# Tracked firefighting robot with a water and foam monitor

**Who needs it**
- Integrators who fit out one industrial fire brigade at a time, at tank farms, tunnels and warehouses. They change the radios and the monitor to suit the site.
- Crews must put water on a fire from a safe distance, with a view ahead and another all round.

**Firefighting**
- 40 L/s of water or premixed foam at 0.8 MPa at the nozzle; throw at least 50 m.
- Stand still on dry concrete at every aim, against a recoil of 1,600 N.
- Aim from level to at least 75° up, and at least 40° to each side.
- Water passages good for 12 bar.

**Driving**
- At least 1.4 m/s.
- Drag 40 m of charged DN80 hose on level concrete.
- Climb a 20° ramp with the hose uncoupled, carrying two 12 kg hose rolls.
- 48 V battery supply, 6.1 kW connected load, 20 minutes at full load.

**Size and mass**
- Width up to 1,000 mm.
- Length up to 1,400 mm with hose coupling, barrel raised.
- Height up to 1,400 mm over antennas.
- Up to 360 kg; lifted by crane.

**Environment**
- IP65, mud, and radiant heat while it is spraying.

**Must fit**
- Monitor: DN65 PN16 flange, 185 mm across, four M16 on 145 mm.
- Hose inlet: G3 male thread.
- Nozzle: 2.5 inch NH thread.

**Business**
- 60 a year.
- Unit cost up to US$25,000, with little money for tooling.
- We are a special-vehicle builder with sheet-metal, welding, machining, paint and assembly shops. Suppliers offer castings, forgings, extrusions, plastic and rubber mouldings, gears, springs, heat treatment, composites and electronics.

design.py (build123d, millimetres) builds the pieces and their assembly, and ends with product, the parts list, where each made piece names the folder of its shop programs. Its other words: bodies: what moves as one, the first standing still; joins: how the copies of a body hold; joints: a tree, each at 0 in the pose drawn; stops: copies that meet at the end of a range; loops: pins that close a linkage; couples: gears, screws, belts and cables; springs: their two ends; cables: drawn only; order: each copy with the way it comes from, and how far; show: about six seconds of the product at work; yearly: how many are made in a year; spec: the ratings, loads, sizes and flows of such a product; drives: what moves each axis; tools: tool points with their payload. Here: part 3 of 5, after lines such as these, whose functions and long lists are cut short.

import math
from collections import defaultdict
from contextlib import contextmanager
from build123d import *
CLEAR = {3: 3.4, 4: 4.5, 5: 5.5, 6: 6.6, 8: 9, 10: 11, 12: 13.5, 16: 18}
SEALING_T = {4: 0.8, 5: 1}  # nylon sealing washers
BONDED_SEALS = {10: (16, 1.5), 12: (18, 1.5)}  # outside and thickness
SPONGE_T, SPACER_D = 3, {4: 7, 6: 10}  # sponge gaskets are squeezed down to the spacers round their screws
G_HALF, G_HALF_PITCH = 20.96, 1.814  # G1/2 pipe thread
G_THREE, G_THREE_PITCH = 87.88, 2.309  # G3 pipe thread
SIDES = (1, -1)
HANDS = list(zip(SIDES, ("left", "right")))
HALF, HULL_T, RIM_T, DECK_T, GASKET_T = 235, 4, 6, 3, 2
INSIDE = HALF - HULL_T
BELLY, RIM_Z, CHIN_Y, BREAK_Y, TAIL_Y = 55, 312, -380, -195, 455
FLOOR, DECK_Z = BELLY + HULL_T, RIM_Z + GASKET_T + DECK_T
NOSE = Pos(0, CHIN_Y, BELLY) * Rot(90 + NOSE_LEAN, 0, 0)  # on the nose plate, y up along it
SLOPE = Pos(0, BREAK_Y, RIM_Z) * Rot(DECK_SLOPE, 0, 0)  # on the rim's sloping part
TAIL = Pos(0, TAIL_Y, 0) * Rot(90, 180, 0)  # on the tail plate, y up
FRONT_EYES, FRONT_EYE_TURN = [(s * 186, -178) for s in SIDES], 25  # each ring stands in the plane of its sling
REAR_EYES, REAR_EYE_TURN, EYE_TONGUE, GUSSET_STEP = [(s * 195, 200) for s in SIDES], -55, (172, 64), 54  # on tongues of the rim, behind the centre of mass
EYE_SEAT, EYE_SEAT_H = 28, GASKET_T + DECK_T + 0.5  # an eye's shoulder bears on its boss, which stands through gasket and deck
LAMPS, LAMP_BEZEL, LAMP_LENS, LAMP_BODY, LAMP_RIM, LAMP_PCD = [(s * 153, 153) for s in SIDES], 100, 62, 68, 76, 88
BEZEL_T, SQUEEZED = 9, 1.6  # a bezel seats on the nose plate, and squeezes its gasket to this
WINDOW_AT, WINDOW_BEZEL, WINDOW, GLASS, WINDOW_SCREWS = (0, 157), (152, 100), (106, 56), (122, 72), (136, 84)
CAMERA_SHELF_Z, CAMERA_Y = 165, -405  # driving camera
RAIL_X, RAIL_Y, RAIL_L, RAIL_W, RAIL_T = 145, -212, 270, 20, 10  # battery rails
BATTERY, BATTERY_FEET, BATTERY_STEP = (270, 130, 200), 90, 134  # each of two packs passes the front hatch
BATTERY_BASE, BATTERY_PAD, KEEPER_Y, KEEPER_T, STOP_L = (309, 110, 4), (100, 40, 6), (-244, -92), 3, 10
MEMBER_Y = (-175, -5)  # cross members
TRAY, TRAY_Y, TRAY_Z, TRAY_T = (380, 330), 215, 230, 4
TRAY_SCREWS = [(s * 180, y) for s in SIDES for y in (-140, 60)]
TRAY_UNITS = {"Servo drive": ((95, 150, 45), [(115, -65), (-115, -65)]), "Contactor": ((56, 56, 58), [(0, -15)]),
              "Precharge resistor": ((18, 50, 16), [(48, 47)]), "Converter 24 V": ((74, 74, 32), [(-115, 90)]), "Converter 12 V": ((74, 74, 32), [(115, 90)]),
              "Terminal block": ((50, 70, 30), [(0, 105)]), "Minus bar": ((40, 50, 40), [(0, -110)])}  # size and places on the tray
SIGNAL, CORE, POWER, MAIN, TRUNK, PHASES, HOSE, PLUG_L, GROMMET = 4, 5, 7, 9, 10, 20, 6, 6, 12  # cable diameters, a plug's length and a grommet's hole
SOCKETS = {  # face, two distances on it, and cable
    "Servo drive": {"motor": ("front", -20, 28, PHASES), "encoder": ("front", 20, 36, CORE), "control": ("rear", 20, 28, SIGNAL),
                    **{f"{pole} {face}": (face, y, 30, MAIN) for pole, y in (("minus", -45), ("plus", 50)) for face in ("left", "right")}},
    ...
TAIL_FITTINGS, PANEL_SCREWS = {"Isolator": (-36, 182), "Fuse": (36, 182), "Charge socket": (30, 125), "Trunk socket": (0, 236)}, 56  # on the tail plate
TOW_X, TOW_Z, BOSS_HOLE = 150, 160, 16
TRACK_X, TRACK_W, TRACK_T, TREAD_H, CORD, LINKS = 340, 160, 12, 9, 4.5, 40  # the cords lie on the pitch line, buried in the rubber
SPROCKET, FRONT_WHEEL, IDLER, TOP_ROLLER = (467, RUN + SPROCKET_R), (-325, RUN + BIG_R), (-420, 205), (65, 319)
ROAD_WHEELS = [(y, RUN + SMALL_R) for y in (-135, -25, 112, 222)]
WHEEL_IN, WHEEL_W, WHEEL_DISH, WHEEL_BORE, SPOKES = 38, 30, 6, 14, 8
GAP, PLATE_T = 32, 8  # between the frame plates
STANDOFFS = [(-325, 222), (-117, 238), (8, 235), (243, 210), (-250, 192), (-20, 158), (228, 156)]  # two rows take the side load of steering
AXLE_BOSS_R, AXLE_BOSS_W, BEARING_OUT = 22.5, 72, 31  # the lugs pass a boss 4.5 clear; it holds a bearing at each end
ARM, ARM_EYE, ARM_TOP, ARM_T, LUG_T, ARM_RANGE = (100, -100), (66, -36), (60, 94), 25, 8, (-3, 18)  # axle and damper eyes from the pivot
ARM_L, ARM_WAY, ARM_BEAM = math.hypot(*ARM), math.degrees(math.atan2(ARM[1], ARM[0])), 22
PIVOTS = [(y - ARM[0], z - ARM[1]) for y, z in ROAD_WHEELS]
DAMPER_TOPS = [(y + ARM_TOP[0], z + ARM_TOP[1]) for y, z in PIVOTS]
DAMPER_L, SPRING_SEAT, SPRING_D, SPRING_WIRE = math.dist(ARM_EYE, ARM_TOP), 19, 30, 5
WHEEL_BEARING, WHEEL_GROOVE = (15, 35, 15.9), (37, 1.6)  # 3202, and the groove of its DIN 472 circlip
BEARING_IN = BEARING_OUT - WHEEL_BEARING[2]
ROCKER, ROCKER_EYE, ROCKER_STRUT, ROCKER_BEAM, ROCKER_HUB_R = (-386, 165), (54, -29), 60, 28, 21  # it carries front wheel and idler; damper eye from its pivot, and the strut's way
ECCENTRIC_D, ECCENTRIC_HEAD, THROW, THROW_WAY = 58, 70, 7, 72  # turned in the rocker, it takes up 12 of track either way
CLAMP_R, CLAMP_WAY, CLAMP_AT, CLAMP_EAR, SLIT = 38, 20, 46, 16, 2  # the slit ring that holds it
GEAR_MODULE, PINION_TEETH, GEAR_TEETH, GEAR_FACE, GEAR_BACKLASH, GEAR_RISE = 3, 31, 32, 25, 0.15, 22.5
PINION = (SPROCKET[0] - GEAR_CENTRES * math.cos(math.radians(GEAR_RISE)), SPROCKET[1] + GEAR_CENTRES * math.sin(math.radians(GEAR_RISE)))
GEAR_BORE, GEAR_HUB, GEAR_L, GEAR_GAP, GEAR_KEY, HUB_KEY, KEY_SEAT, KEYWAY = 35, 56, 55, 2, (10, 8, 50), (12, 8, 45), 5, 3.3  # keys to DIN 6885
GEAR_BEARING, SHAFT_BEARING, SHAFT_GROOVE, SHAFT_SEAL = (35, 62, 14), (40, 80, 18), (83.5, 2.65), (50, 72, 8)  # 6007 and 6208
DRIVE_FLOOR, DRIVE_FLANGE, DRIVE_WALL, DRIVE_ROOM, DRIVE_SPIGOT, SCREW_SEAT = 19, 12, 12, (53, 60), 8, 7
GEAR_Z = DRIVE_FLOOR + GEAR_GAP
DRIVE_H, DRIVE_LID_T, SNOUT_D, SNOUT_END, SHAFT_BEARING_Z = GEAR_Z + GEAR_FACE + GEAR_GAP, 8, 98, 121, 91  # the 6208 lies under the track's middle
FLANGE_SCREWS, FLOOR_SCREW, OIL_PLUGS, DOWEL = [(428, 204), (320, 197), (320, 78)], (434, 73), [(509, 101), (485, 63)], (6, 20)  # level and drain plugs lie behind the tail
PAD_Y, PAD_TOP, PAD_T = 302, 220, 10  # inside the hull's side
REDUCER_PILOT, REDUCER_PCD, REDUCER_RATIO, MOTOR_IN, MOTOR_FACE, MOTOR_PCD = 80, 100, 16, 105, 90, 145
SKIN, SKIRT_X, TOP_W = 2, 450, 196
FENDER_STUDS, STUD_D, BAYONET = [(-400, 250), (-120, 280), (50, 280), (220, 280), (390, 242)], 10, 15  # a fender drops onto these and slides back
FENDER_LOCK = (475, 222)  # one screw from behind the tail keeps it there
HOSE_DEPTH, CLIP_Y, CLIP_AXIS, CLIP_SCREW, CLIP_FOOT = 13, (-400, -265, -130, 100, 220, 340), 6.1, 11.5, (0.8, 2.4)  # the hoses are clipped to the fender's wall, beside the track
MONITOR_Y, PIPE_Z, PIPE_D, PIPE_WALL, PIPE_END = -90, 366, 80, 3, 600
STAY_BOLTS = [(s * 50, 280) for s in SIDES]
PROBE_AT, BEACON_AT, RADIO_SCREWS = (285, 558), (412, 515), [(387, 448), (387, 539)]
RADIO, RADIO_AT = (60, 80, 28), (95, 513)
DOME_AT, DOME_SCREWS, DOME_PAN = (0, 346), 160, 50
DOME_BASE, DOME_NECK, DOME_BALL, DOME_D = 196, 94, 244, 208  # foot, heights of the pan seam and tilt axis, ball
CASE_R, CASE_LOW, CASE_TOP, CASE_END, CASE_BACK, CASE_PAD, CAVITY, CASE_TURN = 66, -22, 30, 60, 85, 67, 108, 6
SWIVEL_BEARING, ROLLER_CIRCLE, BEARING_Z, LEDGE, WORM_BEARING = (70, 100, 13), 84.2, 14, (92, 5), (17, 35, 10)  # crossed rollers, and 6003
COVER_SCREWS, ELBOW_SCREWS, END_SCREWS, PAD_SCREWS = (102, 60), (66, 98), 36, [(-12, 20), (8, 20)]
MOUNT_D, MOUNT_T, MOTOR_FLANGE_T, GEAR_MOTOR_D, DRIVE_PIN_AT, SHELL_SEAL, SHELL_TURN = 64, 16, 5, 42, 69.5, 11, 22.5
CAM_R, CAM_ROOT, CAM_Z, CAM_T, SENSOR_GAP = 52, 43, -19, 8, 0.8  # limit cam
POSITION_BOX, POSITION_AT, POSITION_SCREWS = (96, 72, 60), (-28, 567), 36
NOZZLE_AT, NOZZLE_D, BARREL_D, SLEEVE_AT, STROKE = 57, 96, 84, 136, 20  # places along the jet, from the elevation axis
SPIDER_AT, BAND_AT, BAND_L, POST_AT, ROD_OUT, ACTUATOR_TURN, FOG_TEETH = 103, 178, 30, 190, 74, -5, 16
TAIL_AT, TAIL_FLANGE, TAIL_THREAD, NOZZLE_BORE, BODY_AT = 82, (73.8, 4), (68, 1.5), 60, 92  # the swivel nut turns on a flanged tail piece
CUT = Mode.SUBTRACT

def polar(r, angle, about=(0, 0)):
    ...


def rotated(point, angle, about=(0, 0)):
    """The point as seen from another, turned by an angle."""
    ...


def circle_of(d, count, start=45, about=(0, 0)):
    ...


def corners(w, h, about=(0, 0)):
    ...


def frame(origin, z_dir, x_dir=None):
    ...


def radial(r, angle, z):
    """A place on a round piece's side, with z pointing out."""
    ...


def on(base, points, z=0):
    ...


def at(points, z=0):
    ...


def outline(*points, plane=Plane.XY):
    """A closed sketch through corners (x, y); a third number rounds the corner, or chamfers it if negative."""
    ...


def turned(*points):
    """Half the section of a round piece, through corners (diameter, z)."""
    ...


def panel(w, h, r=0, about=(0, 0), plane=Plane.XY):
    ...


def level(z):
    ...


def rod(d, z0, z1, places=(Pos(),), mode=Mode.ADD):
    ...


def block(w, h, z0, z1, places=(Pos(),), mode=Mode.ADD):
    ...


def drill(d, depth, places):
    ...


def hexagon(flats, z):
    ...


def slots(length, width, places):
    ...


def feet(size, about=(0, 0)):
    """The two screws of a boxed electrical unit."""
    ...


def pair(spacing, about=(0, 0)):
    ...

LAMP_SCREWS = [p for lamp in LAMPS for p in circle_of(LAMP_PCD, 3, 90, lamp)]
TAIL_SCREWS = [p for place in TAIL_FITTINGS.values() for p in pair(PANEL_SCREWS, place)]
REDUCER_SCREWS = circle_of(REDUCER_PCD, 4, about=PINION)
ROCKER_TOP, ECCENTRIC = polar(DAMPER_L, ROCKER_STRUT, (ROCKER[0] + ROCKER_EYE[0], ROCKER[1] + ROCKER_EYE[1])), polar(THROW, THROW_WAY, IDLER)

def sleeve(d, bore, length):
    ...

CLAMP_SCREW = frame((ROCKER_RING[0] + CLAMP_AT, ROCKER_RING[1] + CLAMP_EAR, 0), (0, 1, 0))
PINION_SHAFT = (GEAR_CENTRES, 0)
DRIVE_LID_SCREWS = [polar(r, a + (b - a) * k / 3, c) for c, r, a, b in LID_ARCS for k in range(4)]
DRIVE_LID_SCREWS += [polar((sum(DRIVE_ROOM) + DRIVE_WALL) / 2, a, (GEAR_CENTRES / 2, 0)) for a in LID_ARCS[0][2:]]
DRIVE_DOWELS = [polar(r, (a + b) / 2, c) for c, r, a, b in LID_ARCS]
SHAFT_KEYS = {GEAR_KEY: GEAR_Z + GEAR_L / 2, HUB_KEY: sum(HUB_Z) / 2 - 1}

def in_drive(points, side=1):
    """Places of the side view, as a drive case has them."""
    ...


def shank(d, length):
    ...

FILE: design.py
def make_button_screw(d, length):
    head, key = {4: (7.6, 2.5), 5: (9.5, 3), 6: (10.5, 4)}[d]
    with BuildPart() as screw:
        revolve(shank(d, length))
        revolve(turned((0, 0), (head, 0), (head, 0.08 * d), (0.8 * head, 0.36 * d), (1.2 * key, 0.55 * d), (0, 0.55 * d)))
        extrude(hexagon(key, 0.55 * d), -0.33 * d, mode=CUT)
    return screw.part


def make_sunk_screw(d, length):
    with BuildPart() as screw:
        revolve(shank(d, length))
        revolve(turned((0, 0), (2.24 * d, 0), (d, -0.62 * d), (0, -0.62 * d)))
        extrude(hexagon(0.65 * d, 0), -0.44 * d, mode=CUT)
    return screw.part


def make_bolt(d, length):
    flats, high = {8: (13, 5.3), 10: (16, 6.4), 12: (18, 7.5), 16: (24, 10)}[d]
    with BuildPart() as bolt:
        revolve(shank(d, length))
        extrude(hexagon(flats, 0), high)
    return bolt.part


def make_set_screw(d, length):
    with BuildPart() as screw:
        revolve(shank(d, length))
        extrude(hexagon(d / 2, 0), -d / 2, mode=CUT)
    return screw.part


def nut(d, flats, high, flange=0):
    with BuildPart() as part:
        extrude(hexagon(flats, 0), high)
        if flange:
            revolve(turned((0, 0), (flange, 0), (flange, 1.8), (flats, 3.6), (0, 3.6)))
        rod(d, 0, high, mode=CUT)
    return part.part


def make_axle_nut():
    return nut(12, 18, 12, 26)


def make_thin_nut(d):
    return nut(d, *{10: (16, 5), 12: (18, 6)}[d])


def make_lock_nut(d):
    with BuildPart() as part:
        add(nut(d, 8, 4.7))
        revolve(turned((d, 4.7), (7.5, 4.7), (6.4, 6.2), (d, 6.2)))
    return part.part


def make_washer(d):
    return sleeve(30, d + 1, 3)


def make_sealing_washer(d):
    with BuildPart() as washer:
        rod(d + 5, 0, SEALING_T[d])
        rod(d + 0.3, 0, SEALING_T[d], mode=CUT)
    return washer.part


def make_bonded_seal_ring(d):
    outside, thick = BONDED_SEALS[d]
    with BuildPart() as ring:
        rod(outside, 0, thick)
        rod(d + 2.4, 0, thick, mode=CUT)
    return ring.part


def make_bonded_seal_lip(d):
    thick = BONDED_SEALS[d][1]
    with BuildPart() as lip:
        revolve(turned((d + 0.7, -0.15), (d + 2.4, 0), (d + 2.4, thick), (d + 0.7, thick + 0.15)))
    return lip.part


def make_gasket_spacer(d):
    with BuildPart() as spacer:
        rod(SPACER_D[d], 0, GASKET_T)
        rod(d + 0.3, 0, GASKET_T, mode=CUT)
    return spacer.part


def make_gland_nut():
    return nut(16, 19, 3)


def make_panel_nut(d):
    return nut(d, d + 6, 5)


def make_clinch_nut():
    with BuildPart() as part:
        revolve(turned((6, -0.9), (8.7, -0.9), (8.7, 0), (11, 0), (11, 4), (6, 4)))
    return part.part


def make_board_standoff():
    with BuildPart() as part:
        extrude(hexagon(5.5, 0), 10)
        revolve(shank(3, 4))
        drill(3, 7, [Pos(0, 0, 10)])
    return part.part


def make_damper_pin():
    with BuildPart() as pin:
        revolve(turned((0, 0), (8, 0, -0.6), (8, 16, -0.6), (0, 16)))
    return pin.part


def make_dowel(d, length):
    with BuildPart() as pin:
        revolve(turned((0, 0), (d, 0, -0.1 * d), (d, length, -0.1 * d), (0, length)))
    return pin.part


def make_screw_plug():
    with BuildPart() as part:
        revolve(turned((0, -9), (12, -9, -1), (12, 0), (17, 0), (17, 3), (0, 3)))
        extrude(hexagon(13, 3), 6)
    return part.part


def make_drive_pin():
    with BuildPart() as pin:
        rod(3, -16, 0)
        chamfer(pin.edges().filter_by(GeomType.CIRCLE), 0.6, 0.3)
        drill(1.8, 16, [Pos()])
        block(0.36, 3, -16, 0, [Pos(0, -1.5)], CUT)
    return pin.part


def make_key(w, h, length):
    with BuildPart() as key:
        extrude(slots(length, w, [Pos()]), h)
    return key.part


def make_flanged_bush(bore, d, length):
    with BuildPart() as bush:
        revolve(turned((bore, 3 - length), (d, 3 - length, -0.4), (d, 0), (d + 6, 0), (d + 6, 3, -0.4), (bore, 3, -0.4)))
    return bush.part


def bearing_ring(size, outer, rows=()):
    bore, d, w = size
    low, high = (bore + 0.38 * (d - bore), d) if outer else (bore, bore + 0.32 * (d - bore))
    with BuildPart() as ring:
        revolve(turned((low, 0, -0.3), (high, 0, -0.3), (high, w, -0.3), (low, w, -0.3)))
        if outer:  # the seals lie below the rings' faces
            rod(bore + 0.68 * (d - bore), -0.5, 0.5, [Pos(), Pos(0, 0, w)], CUT)
        for z in rows:  # a row of balls is drawn as a ridge on the inner ring
            r, middle = 2.4 + 0.03 * outer, bore + 0.35 * (d - bore)
            revolve(turned((middle - 2 * r, z), (middle, z - r), (middle + 2 * r, z), (middle, z + r)), mode=CUT if outer else Mode.ADD)
    return ring.part


def make_wheel_bearing_outer():
    return bearing_ring(WHEEL_BEARING, True, (4.5, 11.4))


def make_wheel_bearing_inner():
    return bearing_ring(WHEEL_BEARING, False, (4.5, 11.4))


def make_shaft_bearing_outer():
    return bearing_ring(SHAFT_BEARING, True, [SHAFT_BEARING[2] / 2])


def make_shaft_bearing_inner():
    return bearing_ring(SHAFT_BEARING, False, [SHAFT_BEARING[2] / 2])


def make_gear_bearing_outer():
    return bearing_ring(GEAR_BEARING, True, [GEAR_BEARING[2] / 2])


def make_gear_bearing_inner():
    return bearing_ring(GEAR_BEARING, False, [GEAR_BEARING[2] / 2])


def make_swivel_bearing_outer():
    (_, d, w), lip = SWIVEL_BEARING, ROLLER_CIRCLE + 0.5
    with BuildPart() as ring:
        revolve(turned((lip, 0), (d, 0, -0.6), (d, w, -0.6), (lip, w), (lip, w / 2 + 3.3), (lip + 6.6, w / 2), (lip, w / 2 - 3.3)))
    return ring.part


def make_swivel_bearing_inner():  # the row of crossed rollers is drawn as a ridge on this ring
    (bore, _, w), lip = SWIVEL_BEARING, ROLLER_CIRCLE - 0.5
    with BuildPart() as ring:
        revolve(turned((bore, 0, -0.6), (lip, 0), (lip, w / 2 - 3.75), (lip + 7.5, w / 2), (lip, w / 2 + 3.75), (lip, w), (bore, w, -0.6)))
    return ring.part


def make_worm_bearing_outer():
    return bearing_ring(WORM_BEARING, True, [WORM_BEARING[2] / 2])


def make_worm_bearing_inner():
    return bearing_ring(WORM_BEARING, False, [WORM_BEARING[2] / 2])


def circlip(d, bore, thick):
    with BuildPart() as clip:
        rod(d, 0, thick)
        rod(bore, 0, thick, mode=CUT)
        block(7, d / 2, 0, thick, [Pos(0, -d / 2)], CUT)
        drill(1.8, thick, at([polar((d + bore) / 4, -90 + s * math.degrees(24 / (d + bore))) for s in SIDES], thick))
    return clip.part


def make_wheel_circlip():
    return circlip(WHEEL_GROOVE[0], 29.6, 1.5)


def make_shaft_circlip():
    return circlip(SHAFT_GROOVE[0], 70, 2.5)


def make_o_ring(bore, cord):
    with BuildPart() as ring:
        Torus((bore + cord) / 2, cord / 2)
    return ring.part


def make_lip_seal(bore, d, w):
    with BuildPart() as seal:
        revolve(turned((bore + 3, 0), (d, 0, -0.5), (d, w, -0.5), (d - 3, w), (d - 3, 2), (bore + 5, 2), (bore + 5, w - 0.5), (bore + 3, w - 0.5), (bore, w - 2), (bore, w - 2.6)))
    return seal.part


def make_weld_stud():
    with BuildPart() as stud:
        revolve(turned((0, 0), (6.5, 0), (6.5, CLIP_FOOT[0]), (5, CLIP_FOOT[0]), (5, 10, -0.5), (0, 10)))
    return stud.part


def make_hose_clip():  # band and lining are drawn as one
    loop = [Pos(-CLIP_SCREW, 0, CLIP_AXIS) * Rot(90, 0, 0)]
    with BuildPart() as clip:
        extrude(outline((-CLIP_SCREW, -6), (6, -6, 4.8), (6, 6, 4.8), (-CLIP_SCREW, 6), plane=level(CLIP_FOOT[0])), CLIP_FOOT[1] - CLIP_FOOT[0])
        rod(2 * CLIP_AXIS, -7.2, 7.2, loop)
        rod(HOSE, -7.2, 7.2, loop, CUT)
        rod(5.3, 0, CLIP_FOOT[1], mode=CUT)
    return clip.part


def make_gland(d):
    flats, high, bore = {12: (15, 22, 7), 16: (19, 25, 10)}[d]
    with BuildPart() as gland:
        revolve(turned((0, -8), (d, -8), (d, 5.5), (1.11 * flats, 5.5), (1.11 * flats, high - 5), (d, high), (0, high)))
        extrude(hexagon(flats, 0), 3.5)
        rod(bore, -8, high, mode=CUT)
    return gland.part


def make_grommet(hole, bore, wall):
    with BuildPart() as grommet:
        revolve(turned((bore, 2), (hole + 4, 2, 1), (hole + 4, 0), (hole, 0), (hole, -wall), (hole + 4, -wall), (hole + 4, -wall - 2, 1), (bore, -wall - 2)))
    return grommet.part


def make_vent_patch():
    with BuildPart() as patch:
        rod(11.4, 0, 0.3)
    return patch.part


def make_grease_nipple():
    with BuildPart() as nipple:
        revolve(turned((0, -5.5), (6, -5.5, -0.6), (6, 3), (4.9, 4.4), (4.9, 5.8), (6.5, 6.8), (6.5, 7.9), (3.2, 10.5), (0, 10.5)))
        extrude(hexagon(7, 0), 3)
    return nipple.part

def make_lifting_eye():
    with BuildPart() as eye:
        extrude(outline((0, 0, 9), (36, 48, 12), (-36, 48, 12), plane=Plane.XZ), 5, both=True)
        extrude(outline((0, 11.7, 2), (22, 41, 5), (-22, 41, 5), plane=Plane.XZ), 5, both=True, mode=CUT)
        fillet(eye.edges().filter_by(Plane.XZ), 1.9)
        revolve(turned((0, -20), (12, -20, -1.2), (12, 0), (EYE_SEAT - 1, 0), (EYE_SEAT - 1, 4), (14, 11), (0, 11)))
    return eye.part


def make_tether_eye():
    with BuildPart() as eye:
        revolve(turned((0, -12), (8, -12, -0.8), (8, 0), (20, 0), (20, 3), (9, 7), (0, 7)))
        with Locations(Pos(0, 0, 22) * Rot(90, 0, 0)):
            Torus(17, 3)
    return eye.part


# ---------------------------------------------------------------- bought units of the running gear

def damper_line(angle, eye=ARM_EYE, top=ARM_TOP):
    """From eye to eye, with the arm turned by an angle."""
    return Vector(eye).rotate(Axis.Z, angle) - Vector(top)


DAMPER_RANGE, PISTON_AT = [damper_line(a).length - DAMPER_L for a in ARM_RANGE[::-1]], 58


def swing_range(eye, top):
    """The angles of an arm at which its damper's stroke ends."""
    a, b = math.hypot(*eye), math.hypot(*top)
    rest, *ends = (math.degrees(math.acos((a * a + b * b - (DAMPER_L + stroke) ** 2) / (2 * a * b))) for stroke in (0, *DAMPER_RANGE[::-1]))
    return [round(rest - end, 3) for end in ends]


def make_damper_body():
    with BuildPart() as body:
        revolve(turned((0, 6), (16, 6), (16, SPRING_SEAT - 4), (SPRING_D, SPRING_SEAT - 4), (SPRING_D, SPRING_SEAT), (18, SPRING_SEAT), (18, 78, -1), (0, 78)))
        rod(20, -15.5, 15.5, [Rot(0, 90, 0)])
        rod(12, -15.5, 15.5, [Rot(0, 90, 0)], CUT)
        rod(14, PISTON_AT + DAMPER_RANGE[0], PISTON_AT + 8 + DAMPER_RANGE[1], mode=CUT)
        rod(8.1, PISTON_AT, 78, mode=CUT)
    return body.part


def make_damper_rod():
    seat = DAMPER_L - SPRING_SEAT
    with BuildPart() as part:
        revolve(turned((0, PISTON_AT), (13.9, PISTON_AT), (13.9, PISTON_AT + 8), (8, PISTON_AT + 8), (8, seat - 6), (18, seat - 6), (18, seat + 6), (17, seat + 6), (17, DAMPER_L + 7.5, -4), (0, DAMPER_L + 7.5)))
        block(LUG_T + 0.4, 20, DAMPER_L - 11, DAMPER_L + 8, mode=CUT)
        rod(8.05, -10, 10, [Pos(0, 0, DAMPER_L) * Rot(0, 90, 0)], CUT)
    return part.part


def make_preload_ring():
    return sleeve(SPRING_D, 18, 5)


REDUCER_INPUT = frame((MOTOR_FACE, 0, -MOTOR_IN), (1, 0, 0), (0, 0, -1))
REDUCER_END = PAD_T + HULL_T + GEAR_Z + GEAR_FACE


def make_reducer_case():
    with BuildPart() as case:
        extrude(panel(120, 120, 14), -16)
        rod(114, -50, -16)
        extrude(panel(116, 116, 10, plane=level(-50)), -113)
        rod(REDUCER_PILOT - 0.03, 0, 3.5)
        rod(104, -34, -14, [REDUCER_INPUT])
        extrude(panel(130, 130, 12, plane=Plane(REDUCER_INPUT)), -16)
        drill(110, 5, [REDUCER_INPUT])
        drill(40.1, MOTOR_FACE, [REDUCER_INPUT])
        rod(30.1, -MOTOR_IN - 30, 0, mode=CUT)
        rod(45.1, -20, 4, mode=CUT)
        rod(60.4, -45.1, -19.9, mode=CUT)
        rod(50.4, -60.1, -49.9, [REDUCER_INPUT], CUT)
        drill(10, 20, at(circle_of(REDUCER_PCD, 4)))
        drill(8, 16, on(REDUCER_INPUT, circle_of(MOTOR_PCD, 4)))
    return case.part


def make_reducer_output():
    d, shoulder = GEAR_BORE, REDUCER_END - GEAR_L  # the pinion is clamped against it
    with BuildPart() as shaft:
        revolve(turned((0, -MOTOR_IN - 28), (30, -MOTOR_IN - 28), (30, -45), (60, -45), (60, -20), (45, -20), (45, shoulder), (d, shoulder), (d, REDUCER_END - 0.5, -1), (0, REDUCER_END - 0.5)))
        extrude(slots(GEAR_KEY[2], GEAR_KEY[0], [radial(d / 2, 0, REDUCER_END - GEAR_L / 2)]), -KEY_SEAT, mode=CUT)
        drill(8, 24, [Pos(0, 0, REDUCER_END)])
    return shaft.part


def make_reducer_input():
    with BuildPart() as shaft:
        revolve(turned((22, -8), (40, -8), (40, -50), (50, -50), (50, -60), (40, -60), (40, 24 - MOTOR_FACE), (24, 16 - MOTOR_FACE), (0, 16 - MOTOR_FACE), (0, -48), (22, -48)))
        block(13.8, 6, -48, -8, [Pos(6.9, 0)], CUT)
    return shaft.part


POWER_PLUG, ENCODER_PLUG = Pos(-86, 0, 130), radial(45, 0, 222)  # an angled M40 plug takes the phases forward, along the hull's side


def make_motor_stator():
    with BuildPart() as stator:
        extrude(panel(130, 130, 12), 12)
        extrude(outline(*[(x, y, -33) for x, y in ((62, 62), (-62, 62), (-62, -62), (62, -62))], plane=level(12)), 148)
        rod(109.96, -4, 0)
        block(40, 40, 0, 24, [radial(62, 180, 55)])
        rod(46, -100, 0, [POWER_PLUG])
        rod(22.1, -4, 160, mode=CUT)
        rod(69, 24.9, 140.1, mode=CUT)
        drill(CLEAR[8], 12, at(circle_of(MOTOR_PCD, 4), 12))
    return stator.part


def make_motor_rotor():
    with BuildPart() as rotor:
        revolve(turned((0, -46), (22, -46, -1), (22, 25), (68, 25), (68, 140), (22, 140), (22, 178), (90, 178), (90, 184), (22, 184), (22, 200), (9, 200), (9, 225), (0, 225)))
        extrude(slots(32, 6, [radial(7.5, 0, -27)]), 6)  # its key
    return rotor.part


def make_motor_brake():
    with BuildPart() as brake:
        revolve(turned((23, 160), (120, 160), (120, 205, -3), (23, 205), (23, 184.3), (92, 184.3), (92, 177.7), (23, 177.7)))
    return brake.part


def make_motor_encoder():
    with BuildPart() as encoder:
        revolve(turned((10, 205), (90, 205), (90, 240, 5), (0, 240), (0, 227), (10, 227)))
        rod(20, -3, 14, [ENCODER_PLUG])
    return encoder.part


# ---------------------------------------------------------------- bought electrics and fittings

BATTERY_POSTS = {name: frame((s * BATTERY[0] / 2, y, z), (s, 0, 0)) for name, s, y, z in (
    ("plus", -1, 22, 183), ("minus", 1, 22, 183), ("data", 1, 0, 183), ("charge", -1, 0, TAIL_FITTINGS["Charge socket"][1] - FLOOR - RAIL_T),
    ("plus link", -1, -22, 183), ("minus link", 1, -22, 183), ("data link", 1, 0, 150))}


def make_battery():
    w, length, high = BATTERY
    with BuildPart() as battery:
        extrude(panel(*BATTERY_BASE[:2], 5), BATTERY_BASE[2])
        chamfer(battery.edges().group_by(Axis.Z)[-1], 1.5)
        extrude(panel(w, length, 8), high)
        extrude(panel(110, 70, 10, plane=level(high)), -28, mode=CUT)
        block(112, 16, high - 8, high)  # sunk handle
        drill(CLEAR[8], 4, at(corners(2 * RAIL_X, BATTERY_FEET), 4))
        rod(18, 0, 14, BATTERY_POSTS.values())
    return battery.part


def make_battery_pad():
    with BuildPart() as pad:
        extrude(panel(*BATTERY_PAD[:2], 5), BATTERY_PAD[2])
    return pad.part


def unit_size(name):
    return TRAY_UNITS[name][0] if name in TRAY_UNITS else RADIO


def socket(name, which):
    (w, length, high), (face, a, b, _) = unit_size(name), SOCKETS[name][which]
    return frame(*{"front": ((a, -length / 2, b), (0, -1, 0)), "rear": ((a, length / 2, b), (0, 1, 0)), "left": ((w / 2, a, b), (1, 0, 0)),
                   "right": ((-w / 2, a, b), (-1, 0, 0)), "top": ((a, b, high), (0, 0, 1))}[face])


def boxed_unit(name, fins=0):
    w, length, high = size = unit_size(name)
    with BuildPart() as unit:
        extrude(panel(min(w, 50), length + 24, 3), 3)
        extrude(panel(w, length, 3), high)
        for which, (*_, cable_d) in SOCKETS[name].items():  # keyed plugs in their sockets
            rod(cable_d + 3, 0, PLUG_L, [socket(name, which)])
            block(1.5, 1.5, 0, PLUG_L, [socket(name, which) * Rot(0, 0, 45) * Pos(cable_d / 2 + 1.5, 0)])
        drill(CLEAR[4], 3, at(feet(size), 3))
        if fins:
            with Locations((0, 0, high)), GridLocations(w / (fins + 1), 0, fins, 1):
                Box(4, length - 30, 12, mode=CUT)
    return unit.part


def make_servo_drive():
    return boxed_unit("Servo drive", 9)


def make_contactor():
    return boxed_unit("Contactor")


def make_minus_bar():
    return boxed_unit("Minus bar")


def make_precharge_resistor():
    return boxed_unit("Precharge resistor")


def make_converter_24_v():
    return boxed_unit("Converter 24 V", 7)


def make_converter_12_v():
    return boxed_unit("Converter 12 V", 7)


def make_terminal_block():
    return boxed_unit("Terminal block")


def make_command_radio():
    return boxed_unit("Command radio")


RADIO_PITCH = RADIO_SCREWS[1][1] - RADIO_SCREWS[0][1]
VIDEO_PLUGS = [frame((x, y, -22), (0, 0, -1)) for x, y in ((-37, 65), (-12, 14))]


def make_video_radio():
    with BuildPart() as radio:
        extrude(panel(60, RADIO_PITCH + 16, 3, (-20, RADIO_PITCH / 2)), -22)
        drill(5, 10, at([(0, 0), (0, RADIO_PITCH)]))
        rod(9, 0, PLUG_L, VIDEO_PLUGS)
    return radio.part


def tail_fitting():
    with BuildPart(mode=Mode.PRIVATE) as body:
        extrude(panel(70, 50, 8), 5)
        rod(40, -30, 18)
        drill(CLEAR[4], 5, at(pair(PANEL_SCREWS), 5))
    return body.part


ISOLATOR_POSTS, FUSE_POSTS, TRUNK_OUTLET = [radial(20, a, -19) for a in (0, 90)], [Pos(0, 0, -30), radial(20, 180, -19)], radial(34, 0, 44)


def make_isolator():
    with BuildPart() as switch:
        add(tail_fitting())
        extrude(panel(12, 46, 4, plane=level(18)), 16)
    return switch.part


def make_charge_socket():
    with BuildPart() as socket:
        add(tail_fitting())
        revolve(turned((0, 14), (44, 14), (44, 26, 3), (0, 26)))
    return socket.part


def make_fuse():
    with BuildPart() as holder:
        add(tail_fitting())
        revolve(turned((0, 10), (46, 10), (46, 32, 3), (0, 32)))
    return holder.part


def make_trunk_socket():
    return tail_fitting()


def make_trunk_plug():
    with BuildPart() as part:
        revolve(turned((0, 18), (40, 18), (40, 8), (46, 8), (46, 28, -1), (34, 28), (34, 56, 6), (0, 56)))
        rod(18, -24, 0, [TRUNK_OUTLET])
    return part.part


def make_lamp_body():
    with BuildPart() as body:
        revolve(turned((0, -30), (LAMP_BODY, -30, -8), (LAMP_BODY, 1), (LAMP_RIM, 1), (LAMP_RIM, 4), (LAMP_LENS - 2, 4), (LAMP_LENS - 2, 1), (LAMP_LENS - 8, 1), (14, -18), (0, -18)))
    return body.part


def make_lamp_lens():
    with BuildPart() as lens:
        revolve(turned((0, 1), (LAMP_LENS - 2, 1), (LAMP_LENS - 2, 4), (LAMP_LENS / 2, 6, 60), (0, 6)))
    return lens.part


def make_window_glass():
    with BuildPart() as glass:
        extrude(panel(*GLASS, 5), 4)
    return glass.part


def make_driving_camera():
    with BuildPart() as camera:
        extrude(panel(64, 14, 3, (0, 8)), 3)
        extrude(panel(40, 40, 4), 46)
        drill(CLEAR[4], 3, at(pair(52, (0, 8)), 3))
        rod(24, 0, 16, [frame((0, -20, 28), (0, -1, 0))])
    return camera.part


def make_sounder():
    with BuildPart() as sounder:
        revolve(turned((0, -6), (64, -2), (64, 0), (80, 0), (80, -6), (44, -24), (0, -24)))
    return sounder.part


def make_sprinkler():
    with BuildPart() as head:
        revolve(turned((0, -18), (10, -18, -1), (10, 0), (22, 0), (22, 6), (16, 8), (16, 16), (34, 18), (34, 30, 4), (0, 32)))
        drill(9, 16, at(circle_of(36, 6, 0), 32))
    return head.part


CROSS_ARM = 16


def make_hose_cross():
    """Its inlet passes the fender's wall; one outlet points at the middle sprinkler, and two along the wall."""
    with BuildPart() as cross:
        revolve(turned((0, -CROSS_ARM), (10, -CROSS_ARM, -1), (10, 0), (16, 0), (16, 12, -1), (10, 12), (10, CROSS_ARM), (0, CROSS_ARM)))
        rod(10, -CROSS_ARM, CROSS_ARM, [Pos(0, 0, CLIP_AXIS) * Rot(90, 0, 0)])
    return cross.part


def make_hose_coupling():
    with BuildPart() as coupling:
        revolve(turned((G_THREE, 0), (102, 0, -1), (102, 30, -1), (90, 30), (90, 44), (100, 44), (100, 50), (88, 50), (88, 64), (97, 64), (97, 74), (90, 82), (74, 82), (74, 28), (G_THREE, 28)))
    return coupling.part


SPRAY_OUTLETS = [frame((0, 0, 58), (0, 0, 1)), frame((0, 15, 40), (0, 1, 0))]


def make_spray_valve():
    with BuildPart() as valve:
        rod(G_HALF, -12, 0)
        extrude(panel(30, 30, 4), 58)
        rod(28, 0, 36, [radial(15, 0, 26)])
        rod(12, 0, 10, SPRAY_OUTLETS)
        rod(12, -12, 20, mode=CUT)
    return valve.part


def make_drain_cock():
    with BuildPart() as cock:
        rod(G_HALF, -12, 0)
        extrude(hexagon(24, 0), 36)
        rod(10, 0, 10, [radial(11, 90, 18)])
        block(8, 34, 8, 16, [radial(11, 90, 18)])
        rod(10, -12, 12, mode=CUT)
        rod(10, 24, 36, mode=CUT)
    return cock.part


def make_stop_button():
    with BuildPart() as button:
        revolve(turned((0, -45), (20, -45), (20, -13), (22, -13), (22, 0), (29.5, 0), (29.5, 11, 1), (18, 11), (18, 20), (40, 20, 1.5), (40, 39, 9), (0, 39)))
    return button.part


def make_charge_meter():
    with BuildPart() as meter:
        revolve(turned((0, -30), (40, -30), (40, 0), (52, 0), (52, 6, 2), (42, 6), (42, 4), (0, 4)))
    return meter.part


def make_tail_lamp():
    with BuildPart() as lamp:
        revolve(turned((0, -35), (20, -35), (20, -13), (22, -13), (22, 0), (29, 0), (29, 14, 6), (0, 14)))
    return lamp.part


def make_heat_probe():
    with BuildPart() as probe:
        revolve(turned((0, -16), (12, -16), (12, 14), (19, 14), (19, 34, -1), (12, 34), (12, 28), (0, 28)))
        extrude(hexagon(17, 0), 6)
    return probe.part


BEACON_AXIS = frame((0, 0, 24), (0, 1, 0))


def make_beacon_body():
    with BuildPart() as body:
        rod(42, -33, 42, [BEACON_AXIS])
        rod(22, 0, 10)
        rod(12, -12, 0)
    return body.part


def make_beacon_lens():
    with BuildPart() as lens:
        rod(42, 42, 80, [BEACON_AXIS])
        fillet(lens.edges().filter_by(GeomType.CIRCLE).sort_by(Axis.Y)[-1], 16)
    return lens.part


def make_antenna_foot():
    with BuildPart() as foot:
        revolve(turned((0, -14), (12, -14), (12, 0), (34, 0), (34, 8, -2), (26, 10), (26, 52, -3), (0, 52)))
    return foot.part


def whip(coil, tip):
    with BuildPart() as part:
        revolve(turned((0, 52), (19, 52), (19, 110), (8, 135), (6, coil - 26), (6, coil + 26), (4, coil + 30), (4, tip - 14), (7, tip - 14), (7, tip, 2), (0, tip)))
    return part.part


COILS = {"Video": 338, "Command": 278}


def make_command_whip():
    return whip(COILS["Command"], 612)


def make_video_whip():
    return whip(COILS["Video"], 622)


def make_antenna_coil():
    with BuildPart() as coil:
        revolve(turned((6, -20), (12, -20, -2), (12, 20, -2), (6, 20)))
    return coil.part


def make_dome_base():
    with BuildPart() as base:
        extrude(panel(DOME_BASE, DOME_BASE, 26), 22)
        loft([panel(DOME_BASE - 4, DOME_BASE - 4, 26, plane=level(22)), panel(DOME_BASE - 2, DOME_BASE - 2, 92, plane=level(DOME_NECK - 1))])
        places = corners(DOME_SCREWS, DOME_SCREWS)
        drill(18, DOME_NECK - 22, at(places, DOME_NECK))
        drill(CLEAR[6], 22, at(places, 22))
        revolve(turned((0, 20), (140, 20), (140, DOME_NECK - 14), (60.1, DOME_NECK - 14), (60.1, DOME_NECK), (0, DOME_NECK)), mode=CUT)
        rod(22, -14, 0)  # socket
    return base.part


DOME_CHEEK = 86


def make_dome_fork():
    r, middle = DOME_D / 2, DOME_BALL - DOME_NECK
    tilt = Pos(0, 0, middle) * Rot(0, 90, 0)
    with BuildPart() as fork:
        revolve(turned((0, 0), (DOME_D + 4, 0, 3), (DOME_D + 4, 26), (DOME_D, 30), (DOME_D + 8, middle), (DOME_D - 26, middle + 58), (0, middle + 58)))
        extrude(outline((-r - 5, -1), (r + 5, -1), (r + 5, 52), (58, 62, 20), (46, middle + 50, 44), (-46, middle + 50, 44), (-58, 62, 20), (-r - 5, 52), plane=Plane.YZ), r + 6, both=True, mode=Mode.INTERSECT)
        with BuildSketch(Plane.XZ):  # the cradle in which the ball tilts
            with Locations((0, middle)):
                Circle(r + 2)
                Rectangle(2 * DOME_CHEEK + 1, 2 * DOME_D, mode=Mode.INTERSECT)
        extrude(amount=DOME_D, both=True, mode=CUT)
        revolve(turned((0, 0), (76, 0), (76, -0.9), (60, -0.9), (60, -14.1), (100, -14.1), (100, -24), (0, -24)))  # pan spindle and its wheel
        rod(30.1, -DOME_CHEEK - 11, DOME_CHEEK + 11, [tilt], CUT)
        wells = [radial(r + 5, side + a, z) for side in (0, 180) for a in (-20, 20) for z in (40, 76, 112)]  # screw bosses of the side covers
        rod(15, -8, 0, wells)
        drill(9, 10, wells)
        block(34, 1.5, -3, 1, [radial(r + 2, side + a, 35) for side in (90, 270) for a in (-40, 40)], CUT)  # their seams
    return fork.part


DOME_FACE = frame((0, -76, 0), (0, -1, 0), (1, 0, 0))
WIPER, DOME_LAMPS = Pos(0, 62, 8), [Pos(s * 53, -2, -1.5) * Rot(0, 90 - 90 * s, 0) for s in SIDES]


def lamp_window():
    return outline((-20, 37, 4), (20, 37, 18), (20, -37, 16), (-14, -37, 4))


def make_dome_ball():
    with BuildPart() as ball:
        Sphere(DOME_D / 2, rotation=(0, 90, 0))
        block(2 * DOME_CHEEK, DOME_D, -DOME_D, DOME_D, [Pos(0, 14)], Mode.INTERSECT)
        extrude(panel(154, 96, 22, (0, -2), Plane(DOME_FACE).offset(-40)), 40)
        extrude(panel(2 * DOME_CHEEK, 84, 0, (0, -2), Plane(DOME_FACE)), 20, mode=CUT)
        rod(60, 0, 10, [DOME_FACE])
        rod(12, -10, 0, [DOME_FACE * WIPER])
        rod(26, 0, 10, [DOME_FACE * WIPER], CUT)
        rod(30, -DOME_CHEEK - 10, DOME_CHEEK + 10, [Rot(0, 90, 0)])
        rod(50, 4, 10, [DOME_FACE], CUT)
        for place in DOME_LAMPS:
            extrude(DOME_FACE * place * lamp_window(), 1.5, both=True, mode=CUT)
        drill(5, 8, on(DOME_FACE, corners(114, 98, (0, -1))))  # screw wells of the face
        drill(8, 4, on(DOME_FACE, [(0, -38)]))  # light sensor
    return ball.part


def make_dome_lens():
    with BuildPart() as lens:
        rod(50, 4, 8)
    return lens.part


def make_dome_lamp():
    with BuildPart() as window:
        extrude(lamp_window(), 1.5, both=True)
        drill(14, 0.4, [Rot(a, 0, 0) * Pos(1, y, 1.5) for a in (0, 180) for y in (-21, 0, 21)])  # the LEDs' lenses
    return window.part


def make_dome_wiper():
    with BuildPart() as wiper:
        extrude(slots(22, 14, [Pos()]), 10)
        block(80, 4, 6, 9, [Pos(-45, 0)])
        block(4, 16, 4, 9, [Pos(-20, 0), Pos(-62, 0)])
    return wiper.part


def gear_motor():
    with BuildPart() as motor:
        revolve(turned((10.1, -2.5), (27.96, -2.5), (27.96, 0), (60, 0, -0.5), (60, MOTOR_FLANGE_T), (GEAR_MOTOR_D, MOTOR_FLANGE_T), (GEAR_MOTOR_D, 92, 2), (34, 92), (34, 104, 2), (0, 104),
                       (0, 16.1), (20.2, 16.1), (20.2, 9.9), (10.1, 9.9)))
        drill(CLEAR[4], MOTOR_FLANGE_T, at(corners(END_SCREWS, END_SCREWS), MOTOR_FLANGE_T))
    return motor.part


def gear_motor_shaft():
    with BuildPart() as shaft:
        revolve(turned((0, -22), (9.98, -22, -0.5), (9.98, 10), (20, 10), (20, 16), (0, 16)))
        drill(3, 10, [radial(5, 0, DRIVE_PIN_AT - CASE_END - MOUNT_T)])
    return shaft.part


def make_pan_motor():
    return gear_motor()


def make_pan_motor_shaft():
    return gear_motor_shaft()


def make_elevation_motor():
    return gear_motor()


def make_elevation_motor_shaft():
    return gear_motor_shaft()


SENSOR_FACE, SENSOR_TAIL = CAM_R + SENSOR_GAP - CASE_R, 17


def make_limit_sensor():
    with BuildPart() as sensor:
        rod(8, SENSOR_FACE, SENSOR_TAIL)
        extrude(hexagon(13, 0), 4)  # lock nut
    return sensor.part


POSITION_PLUGS = [frame((-POSITION_BOX[0] / 2, y, 34), (-1, 0, 0)) for y in (18, -18)]


def make_position_module():
    w, h, deep = POSITION_BOX
    with BuildPart() as module:
        extrude(panel(w, h, 5), deep)
        extrude(panel(w - 14, h - 14, 3, plane=level(deep)), -1.5, mode=CUT)
        drill(CLEAR[4], deep, at(pair(POSITION_SCREWS), deep))
        drill(8, 5, at(pair(POSITION_SCREWS), deep))
        rod(18, 0, 20, POSITION_PLUGS)
        rod(5, -1, 1.5, [frame((-w / 2, y, deep - 8), (-1, 0, 0)) for y in (-24, -8, 8, 24)])  # screw heads
    return module.part


ACTUATOR_BAND = (BODY_AT, SLEEVE_AT - STROKE - 1)
ACTUATOR_SCREWS = [radial(NOZZLE_D / 2 + 8, a, sum(ACTUATOR_BAND) / 2) for a in (60, 120)]


def make_actuator_case():
    rod_line, motor = [Pos(0, -ROD_OUT)], frame((68, 0, 81), (0, 1, 0), (1, 0, 0))
    with BuildPart() as case:
        rod(NOZZLE_D + 14, *ACTUATOR_BAND)
        rod(46, 50, 102, rod_line)
        rod(26, 102, 148, rod_line)
        extrude(outline((0, -95), (62, -85, 20), (88, -50), (40, -20), (0, -40), plane=level(60)), 40)  # gear train
        for d, start, end in ((42, -55, 30), (45, -2, 18), (22, 30, 42)):  # motor, the band at its seam, and its end cap
            rod(d, start, end, [motor])
        rod(5, -1, 1.5, [motor * Pos(0, 0, -29) * radial(21, a, 0) for a in (0, 70)])  # screw heads
        rod(49, 74, 92, rod_line)  # seam flange of the screw housing
        rod(8, 44, 50, rod_line)
        rod(18, 34, 44, rod_line)  # hand knob
        rod(NOZZLE_D + 0.1, *ACTUATOR_BAND, mode=CUT)
        rod(NOZZLE_D + 3, 40, BODY_AT, mode=CUT)  # clear of the swivel nut
        rod(10.1, 100, 148, rod_line, CUT)
        rod(16.2, 120 - STROKE, 130, rod_line, CUT)
        drill(6, 10, ACTUATOR_SCREWS)
    return case.part


def make_actuator_rod():
    with BuildPart() as part:
        revolve(turned((0, 120), (16, 120), (16, 130), (10, 130), (10, POST_AT - 6), (5, POST_AT - 6), (5, POST_AT + 14, -0.5), (0, POST_AT + 14)))
    return part.part


def make_clamp_knob():
    with BuildPart() as knob:
        revolve(turned((0, 0), (8, 0, -0.8), (8, 27), (13, 27), (13, 47), (0, 47)))
        with Locations((0, 0, 58)):
            Sphere(15.5)
    return knob.part


# ---------------------------------------------------------------- where each copy goes, in the order of assembly

PLACES, BODIES = defaultdict(list), defaultdict(list, hull=[])
JOINS, JOINTS, LOOPS, COUPLES, STOPS, SPRINGS, DRIVES, CABLES = [], [], [], [], [], [], [], []
STEPS = [[]]
X, Y, Z = Vector(1, 0, 0), Vector(0, 1, 0), Vector(0, 0, 1)


def xyz(v):
    return [round(c, 5) + 0.0 for c in v]


def axis_of(place):
    return Plane(place).z_dir


def spot(place, x=0, y=0, z=0):
    return (place * Pos(x, y, z)).position


def copy(name, place, body="hull"):
    PLACES[name].append(place)
    BODIES[body].append(f"{name}-{len(PLACES[name])}")
    return BODIES[body][-1]


def step(names, way=None, travel=60, **how):
    STEPS[-1].append({"put": names, **({"from": xyz(way), "travel": travel} if way else {}), **how})
    return names


def put(name, places, body="hull", way=None, travel=60, beyond=()):
    """Copies that come from the given way, or each along its own z; beyond: further moves, from there outward."""
    places = places if isinstance(places, list) else [places]
    names, ways = [copy(name, p, body) for p in places], defaultdict(list)
    for n, p in zip(names, places):
        ways[tuple(xyz(way or axis_of(p)))].append(n)
    for w, together in ways.items():
        if beyond:
            step(together, path=[xyz(move) for move in (Vector(w) * travel, *beyond)])
        else:
            step(together, w, travel)
    return names


@contextmanager
def aside(name, way=None, travel=60, **how):
    """A sub-assembly, built on the bench and then fitted."""
    STEPS.append([])
    yield
    steps = STEPS.pop()
    STEPS[-1].append({"group": name, "steps": steps})
    step(["@" + name], way, travel, **how)


def join(kind, firsts, seconds):
    JOINS.extend([a, b, kind] for a in firsts for b in seconds)


def joint(name, parent, place, limits=None, kind="hinge", moves=None, **more):
    JOINTS.append({"name": name, "type": kind, "on": parent, "moves": moves or name, "at": xyz(place.position), "axis": xyz(axis_of(place)), **({"range": list(limits)} if limits else {}), **more})


def bearing(name, place, outer_body, inner_body, way=None, travel=60):
    outer, inner = copy(name + " outer", place, outer_body), copy(name + " inner", place, inner_body)
    step([outer, inner], way or axis_of(place), travel)
    return [outer], [inner]


def across(x, point=(0, 0), turn=0):
    """A place in the side view, with z toward +x."""
    return Plane.YZ.offset(x).location * Pos(*point) * Rot(0, 0, turn)


def facing(x, point, way):
    """A place on a cross axis, with z toward one side and x downward."""
    return frame((x, *point), X * way, -Z)


def behind(place, wall=SKIN):
    return place * Pos(0, 0, -wall) * Rot(180, 0, 0)


def bonded_seals(d, places):
    """Gives the places on top of them."""
    for place in places:
        step([copy(f"Bonded seal {part} M{d}", place) for part in ("ring", "lip")], axis_of(place))
    return [place * Pos(0, 0, BONDED_SEALS[d][1]) for place in places]


def fit_hull():
    tub = put("Hull tub", Pos())
    rails = put("Battery rail", at(pair(2 * RAIL_X, (0, RAIL_Y)), FLOOR), travel=300)
    keepers = [Pos(s * (RAIL_X + RAIL_W / 2), sum(KEEPER_Y) / 2, FLOOR) * Rot(0, 0, 90 - 90 * s) for s in SIDES]
    for s, rail in zip(SIDES, rails):
        join("weld", put("Battery stop", Pos(s * RAIL_X, RAIL_Y + (BATTERY_STEP + BATTERY_BASE[1] + STOP_L) / 2, FLOOR + RAIL_T), travel=300), [rail])
    join("weld", rails + put("Battery keeper", keepers, travel=300), tub)
    shelf = Pos(0, CAMERA_Y, CAMERA_SHELF_Z)
    join("weld", put("Camera shelf", shelf, travel=200), tub)
    join("weld", put("Towing eye", [across(s * TOW_X, (TAIL_Y, TOW_Z)) for s in SIDES], way=Y), tub)
    join("weld", put("Wall boss", on(TAIL, STAY_BOLTS), way=-Y), tub)
    sides, braces = [], []
    for s, side in HANDS:
        with aside(f"{side} hull side", X * s, 80):
            sides += put("Hull side", across(s * (HALF - HULL_T / 2) - HULL_T / 2))
            for name, places in (("Standoff", STANDOFFS), ("Fender stud", FENDER_STUDS)):
                join("weld", put(name, [facing(s * HALF, p, s) for p in places]), sides[-1:])
            join("weld", put("Fender lug", across(s * (HALF - HULL_T / 2) - HULL_T / 2, FENDER_LOCK), way=Y), sides[-1:])
            pad = put("Drive pad", across(s * (INSIDE - PAD_T / 2) - PAD_T / 2, PINION), way=X * -s)
            gussets = [frame((s * INSIDE, REAR_EYES[0][1] + k * GUSSET_STEP / 2, RIM_Z - RIM_T), Y * s, X * -s) for k in SIDES]
            braces += put("Eye gusset", gussets, way=X * -s)
            join("weld", pad + braces[-2:], sides[-1:])
        join("weld", pad, tub)
        tabs = [Pos(x, TRAY_Y + y, TRAY_Z - RIM_T) * Rot(0, 0, 90 - 90 * s) for x, y in TRAY_SCREWS if x * s > 0]
        join("weld", tub + put("Tray tab", tabs, travel=100), sides[-1:])
    members = put("Cross member", [Pos(0, y, RIM_Z - RIM_T - 10) for y in MEMBER_Y])
    with aside("rim", Z):
        rim = put("Hull rim", Pos())
        seat = put("Monitor seat", Pos(0, MONITOR_Y, RIM_Z - RIM_T - 12), way=-Z)
        for deck, eyes in ((SLOPE, FRONT_EYES), (Pos(0, 0, RIM_Z), REAR_EYES)):
            join("weld", put("Eye boss", on(deck, eyes, EYE_SEAT_H), way=-axis_of(deck)), rim)
    join("weld", members, sides)
    join("weld", rim, sides + tub + seat + braces)

    put("Driving camera", shelf, travel=200)
    put("Cap screw M4x8", on(shelf, pair(52, (0, 8)), 3))
    for lamp in on(NOSE, LAMPS):
        put("Lamp gasket", lamp)
        step([copy(name, lamp * Pos(0, 0, SQUEEZED - 1)) for name in ("Lamp body", "Lamp lens")], axis_of(NOSE))
        put("Lamp bezel", lamp)
    window = NOSE * Pos(*WINDOW_AT)
    put("Window gasket", window)
    put("Window glass", window * Pos(0, 0, SQUEEZED))
    put("Window bezel", window)
    put("Sunk screw M4x16", on(NOSE, LAMP_SCREWS + corners(*WINDOW_SCREWS, WINDOW_AT), BEZEL_T))


def fit_tail():
    for name, place in TAIL_FITTINGS.items():
        put(name, TAIL * Pos(*place))
    put("Button screw M4x10", on(TAIL, TAIL_SCREWS, 5))


def drive_at(s):
    return frame((s * HALF, *SPROCKET), X * s, (0, *polar(1, 180 - GEAR_RISE)))


def fit_key(key, shaft, d, z, body, **how):
    put("Key {}x{}x{}".format(*key), shaft * radial(d / 2 - KEY_SEAT, 0, z), body, **how)


def fit_track_drive(s, side):
    reducer, case, pinion, rotor = frame((s * (INSIDE - PAD_T), *PINION), X * s, -Y), drive_at(s), f"{side} pinion", f"{side} rotor"
    motor, shaft = reducer * REDUCER_INPUT, case * Pos(*PINION_SHAFT, -HULL_T - PAD_T)
    with aside(f"{side} drive", path=[[-s * 90, 0, 0], [0, -15, 0], [0, 0, 260]]):
        _, output, drive = step([copy("Reducer case", reducer), copy("Reducer output", shaft, pinion), copy("Reducer input", motor, rotor)], Z)
        stator, spinner, *_ = step([copy("Motor stator", motor), copy("Motor rotor", motor, rotor), copy("Motor brake", motor), copy("Motor encoder", motor)], -Y)
        put("Cap screw M8x25", on(motor, circle_of(MOTOR_PCD, 4), 12))
        fit_key(GEAR_KEY, shaft, GEAR_BORE, REDUCER_END - GEAR_L / 2, pinion, travel=20)
    with aside(f"{side} drive case", X * s):
        housing = put(f"{side.title()} drive case", case)
        join("press", put("Dowel", on(case, DRIVE_DOWELS, DRIVE_H + DRIVE_LID_T - DOWEL[1])), housing)
        put("Oil plug", [behind(p, 0) for p in on(case, in_drive(OIL_PLUGS, s))])
        put("O-ring 124x2", case * Pos(*PINION_SHAFT, 0.75), way=X * -s)
    put("Cap screw M10x40", bonded_seals(10, on(case, in_drive(REDUCER_SCREWS, s), SCREW_SEAT)))
    put("Cap screw M10x25", bonded_seals(10, on(case, in_drive([FLOOR_SCREW], s), SCREW_SEAT)) + on(case, in_drive(FLANGE_SCREWS, s), DRIVE_FLANGE))
    teeth = put("Pinion", behind(shaft, -REDUCER_END), pinion, X * s, 70)
    put("Pinion washer", shaft * Pos(0, 0, REDUCER_END), pinion)
    put("Sunk screw M8x25", shaft * Pos(0, 0, REDUCER_END + 5), pinion)
    joint(pinion, "hull", across(s * INSIDE, PINION))
    joint(rotor, "hull", motor)
    COUPLES.append({"follows": rotor, "drive": pinion, "ratio": REDUCER_RATIO * s, "between": [drive, output], "unit": True})
    COUPLES.append({"follows": pinion, "drive": f"{side} track", "ratio": -GEAR_TEETH / PINION_TEETH, "between": teeth + fit_sprocket_shaft(s, side)})
    # 7.7 N m at 60 A and 11.5 at 90 A, times 16.5, at 87 %
    DRIVES.append({"joint": f"{side} track", "by": [stator, spinner], "rated": 110, "peak": 165, "speed": 1090, "brake": True})

def fit_sprocket_shaft(s, side):
    """Shaft, gear and bearings come with the lid; the teeth enter in sight, before the bearing and the dowels."""
    case, shaft, drive, out = drive_at(s), facing(s * HALF, SPROCKET, s), f"{side} track", X * s
    with aside(f"{side} drive lid", out, 80):
        lid = put("Drive lid", case)
        _, outboard = bearing("Shaft bearing", shaft * Pos(0, 0, SHAFT_BEARING_Z), "hull", drive, -out, 80)
        put("Shaft circlip", behind(shaft, -SHAFT_BEARING_Z))
        with aside(f"{side} sprocket shaft", -out, 140):
            spindle = put("Sprocket shaft", shaft, drive)
            fit_key(GEAR_KEY, shaft, GEAR_BORE, SHAFT_KEYS[GEAR_KEY], drive, travel=20)
            gear = put("Drive gear", shaft * Pos(0, 0, GEAR_Z), drive, -out, 80)
            _, inboard = bearing("Gear bearing", behind(shaft, -DRIVE_FLOOR), "hull", drive)
        join("press", gear + inboard + outboard, spindle)
        put("Seal sleeve", shaft * Pos(0, 0, SHAFT_BEARING_Z + SHAFT_BEARING[2]), drive, travel=80)
        join("press", put("Lip seal 50x72x8", behind(shaft, -SNOUT_END), way=out, travel=80), lid)
        fit_key(HUB_KEY, shaft, SHAFT_BEARING[0], SHAFT_KEYS[HUB_KEY], drive, travel=20)
    put("Button screw M6x20", on(case, DRIVE_LID_SCREWS, DRIVE_H + DRIVE_LID_T))
    joint(drive, "hull", across(s * TRACK_X, SPROCKET))
    return gear


def fit_axle(place, parent, body):
    """A live axle in two spaced bearings; the wheel nuts clamp their inner rings to its collar."""
    axle = []
    for end in (behind(place, 0), place):
        _, inner = bearing("Wheel bearing", end * Pos(0, 0, BEARING_IN), parent, body)
        put("Wheel circlip", end * Pos(0, 0, BEARING_OUT), parent)
        axle = axle or put("Wheel axle", place, body, travel=130)
        join("press", inner, axle)
        put("Axle spacer", end * Pos(0, 0, BEARING_OUT), body)
    joint(body, parent, place)


def fit_wheel(s, way, point, body):
    place = facing(s * TRACK_X + way * WHEEL_IN, point, way)
    if point in (IDLER, FRONT_WHEEL):
        tread = put("Spoked wheel", place, body)
    else:
        with aside(f"{body}, {'outer' if way == s else 'inner'}", X * way):
            hub, tread = put("Wheel hub", place, body), put("Tyre", place, body)
        join("glue", tread, hub)
    put("Axle nut", place * Pos(0, 0, WHEEL_W - WHEEL_DISH), body)
    return tread


def fit_strut(side, number, arm, lever, pivot, eye, top):
    """The spring and damper of an arm or rocker; eye and top count from its pivot."""
    damper, piston, limits = f"{side} damper {number}", f"{side} damper rod {number}", swing_range(eye, top)
    pin, head = on(pivot, [eye, top])
    strut = frame(head.position, pin.position - head.position, X)
    with aside(f"{side} strut {number}", -axis_of(strut)):
        unit = step([copy("Damper body", strut, damper), copy("Damper rod", strut, piston)], Z)
        spring = put("Spring", strut * Pos(0, 0, SPRING_SEAT), travel=130)
        put("Preload ring", strut * Pos(0, 0, DAMPER_L - SPRING_SEAT), piston)
    join("press", put("Damper pin", pin * Pos(0, 0, -8), arm), lever)
    swings = [damper_line(0, eye, top).get_signed_angle(damper_line(a, eye, top), Z) for a in (*limits, *range(math.ceil(limits[1])))]
    joint(arm, "hull", pivot, limits)
    joint(damper, "hull", head, (min(swings), max(swings)))
    joint(piston, damper, strut, DAMPER_RANGE, "slide")
    LOOPS.append({"between": [piston, arm], "at": xyz(pin.position), "axis": xyz(X)})
    STOPS.extend({"joint": arm, "at": end, "between": unit} for end in limits)
    SPRINGS.append({"copy": spring[0], "from": [damper, xyz(spot(strut, z=SPRING_SEAT))], "to": [piston, xyz(spot(strut, z=DAMPER_L - SPRING_SEAT))]})


def fit_suspension(s, side, k):
    x, arm = s * TRACK_X, f"{side} arm {k + 1}"
    put("Pivot sleeve", [across(x - GAP / 2, p) for p in (PIVOTS[k], DAMPER_TOPS[k])], way=X * s)
    with aside(f"{side} station {k + 1}", X * s, 120):
        beam = put("Suspension arm", across(x, PIVOTS[k], ARM_WAY), arm)
        join("press", put("Arm bush", [facing(x + w * ARM_T / 2, PIVOTS[k], w) for w in SIDES], arm), beam)
        fit_strut(side, k + 1, arm, beam, across(x, PIVOTS[k]), ARM_EYE, ARM_TOP)
        fit_axle(across(x, ROAD_WHEELS[k]), arm, f"{side} road wheel {k + 1}")


def fit_rocker(s, side):
    x, rocker = s * TRACK_X, f"{side} rocker"
    put("Rocker sleeve", across(x - GAP / 2, ROCKER), way=X * s)
    put("Pivot sleeve", across(x - GAP / 2, ROCKER_TOP), way=X * s)
    with aside(f"{side} front station", X * s, 120):
        beam = put("Rocker", across(x, ROCKER, CLAMP_WAY), rocker)
        join("press", put("Rocker bush", [facing(x + w * ARM_T / 2, ROCKER, w) for w in SIDES], rocker), beam)
        join("clamp", beam, put("Eccentric", frame((x, *ECCENTRIC), X * s, (0, *polar(-1, THROW_WAY))), rocker))
        put("Bolt M8x35", across(x, ROCKER, CLAMP_WAY) * CLAMP_SCREW, rocker)
        fit_strut(side, len(ROAD_WHEELS) + 1, rocker, beam, across(x, ROCKER), ROCKER_EYE, rotated(ROCKER_TOP, 0, ROCKER))
        fit_axle(across(x, IDLER), rocker, f"{side} idler")
        fit_axle(across(x, FRONT_WHEEL), rocker, f"{side} front wheel")
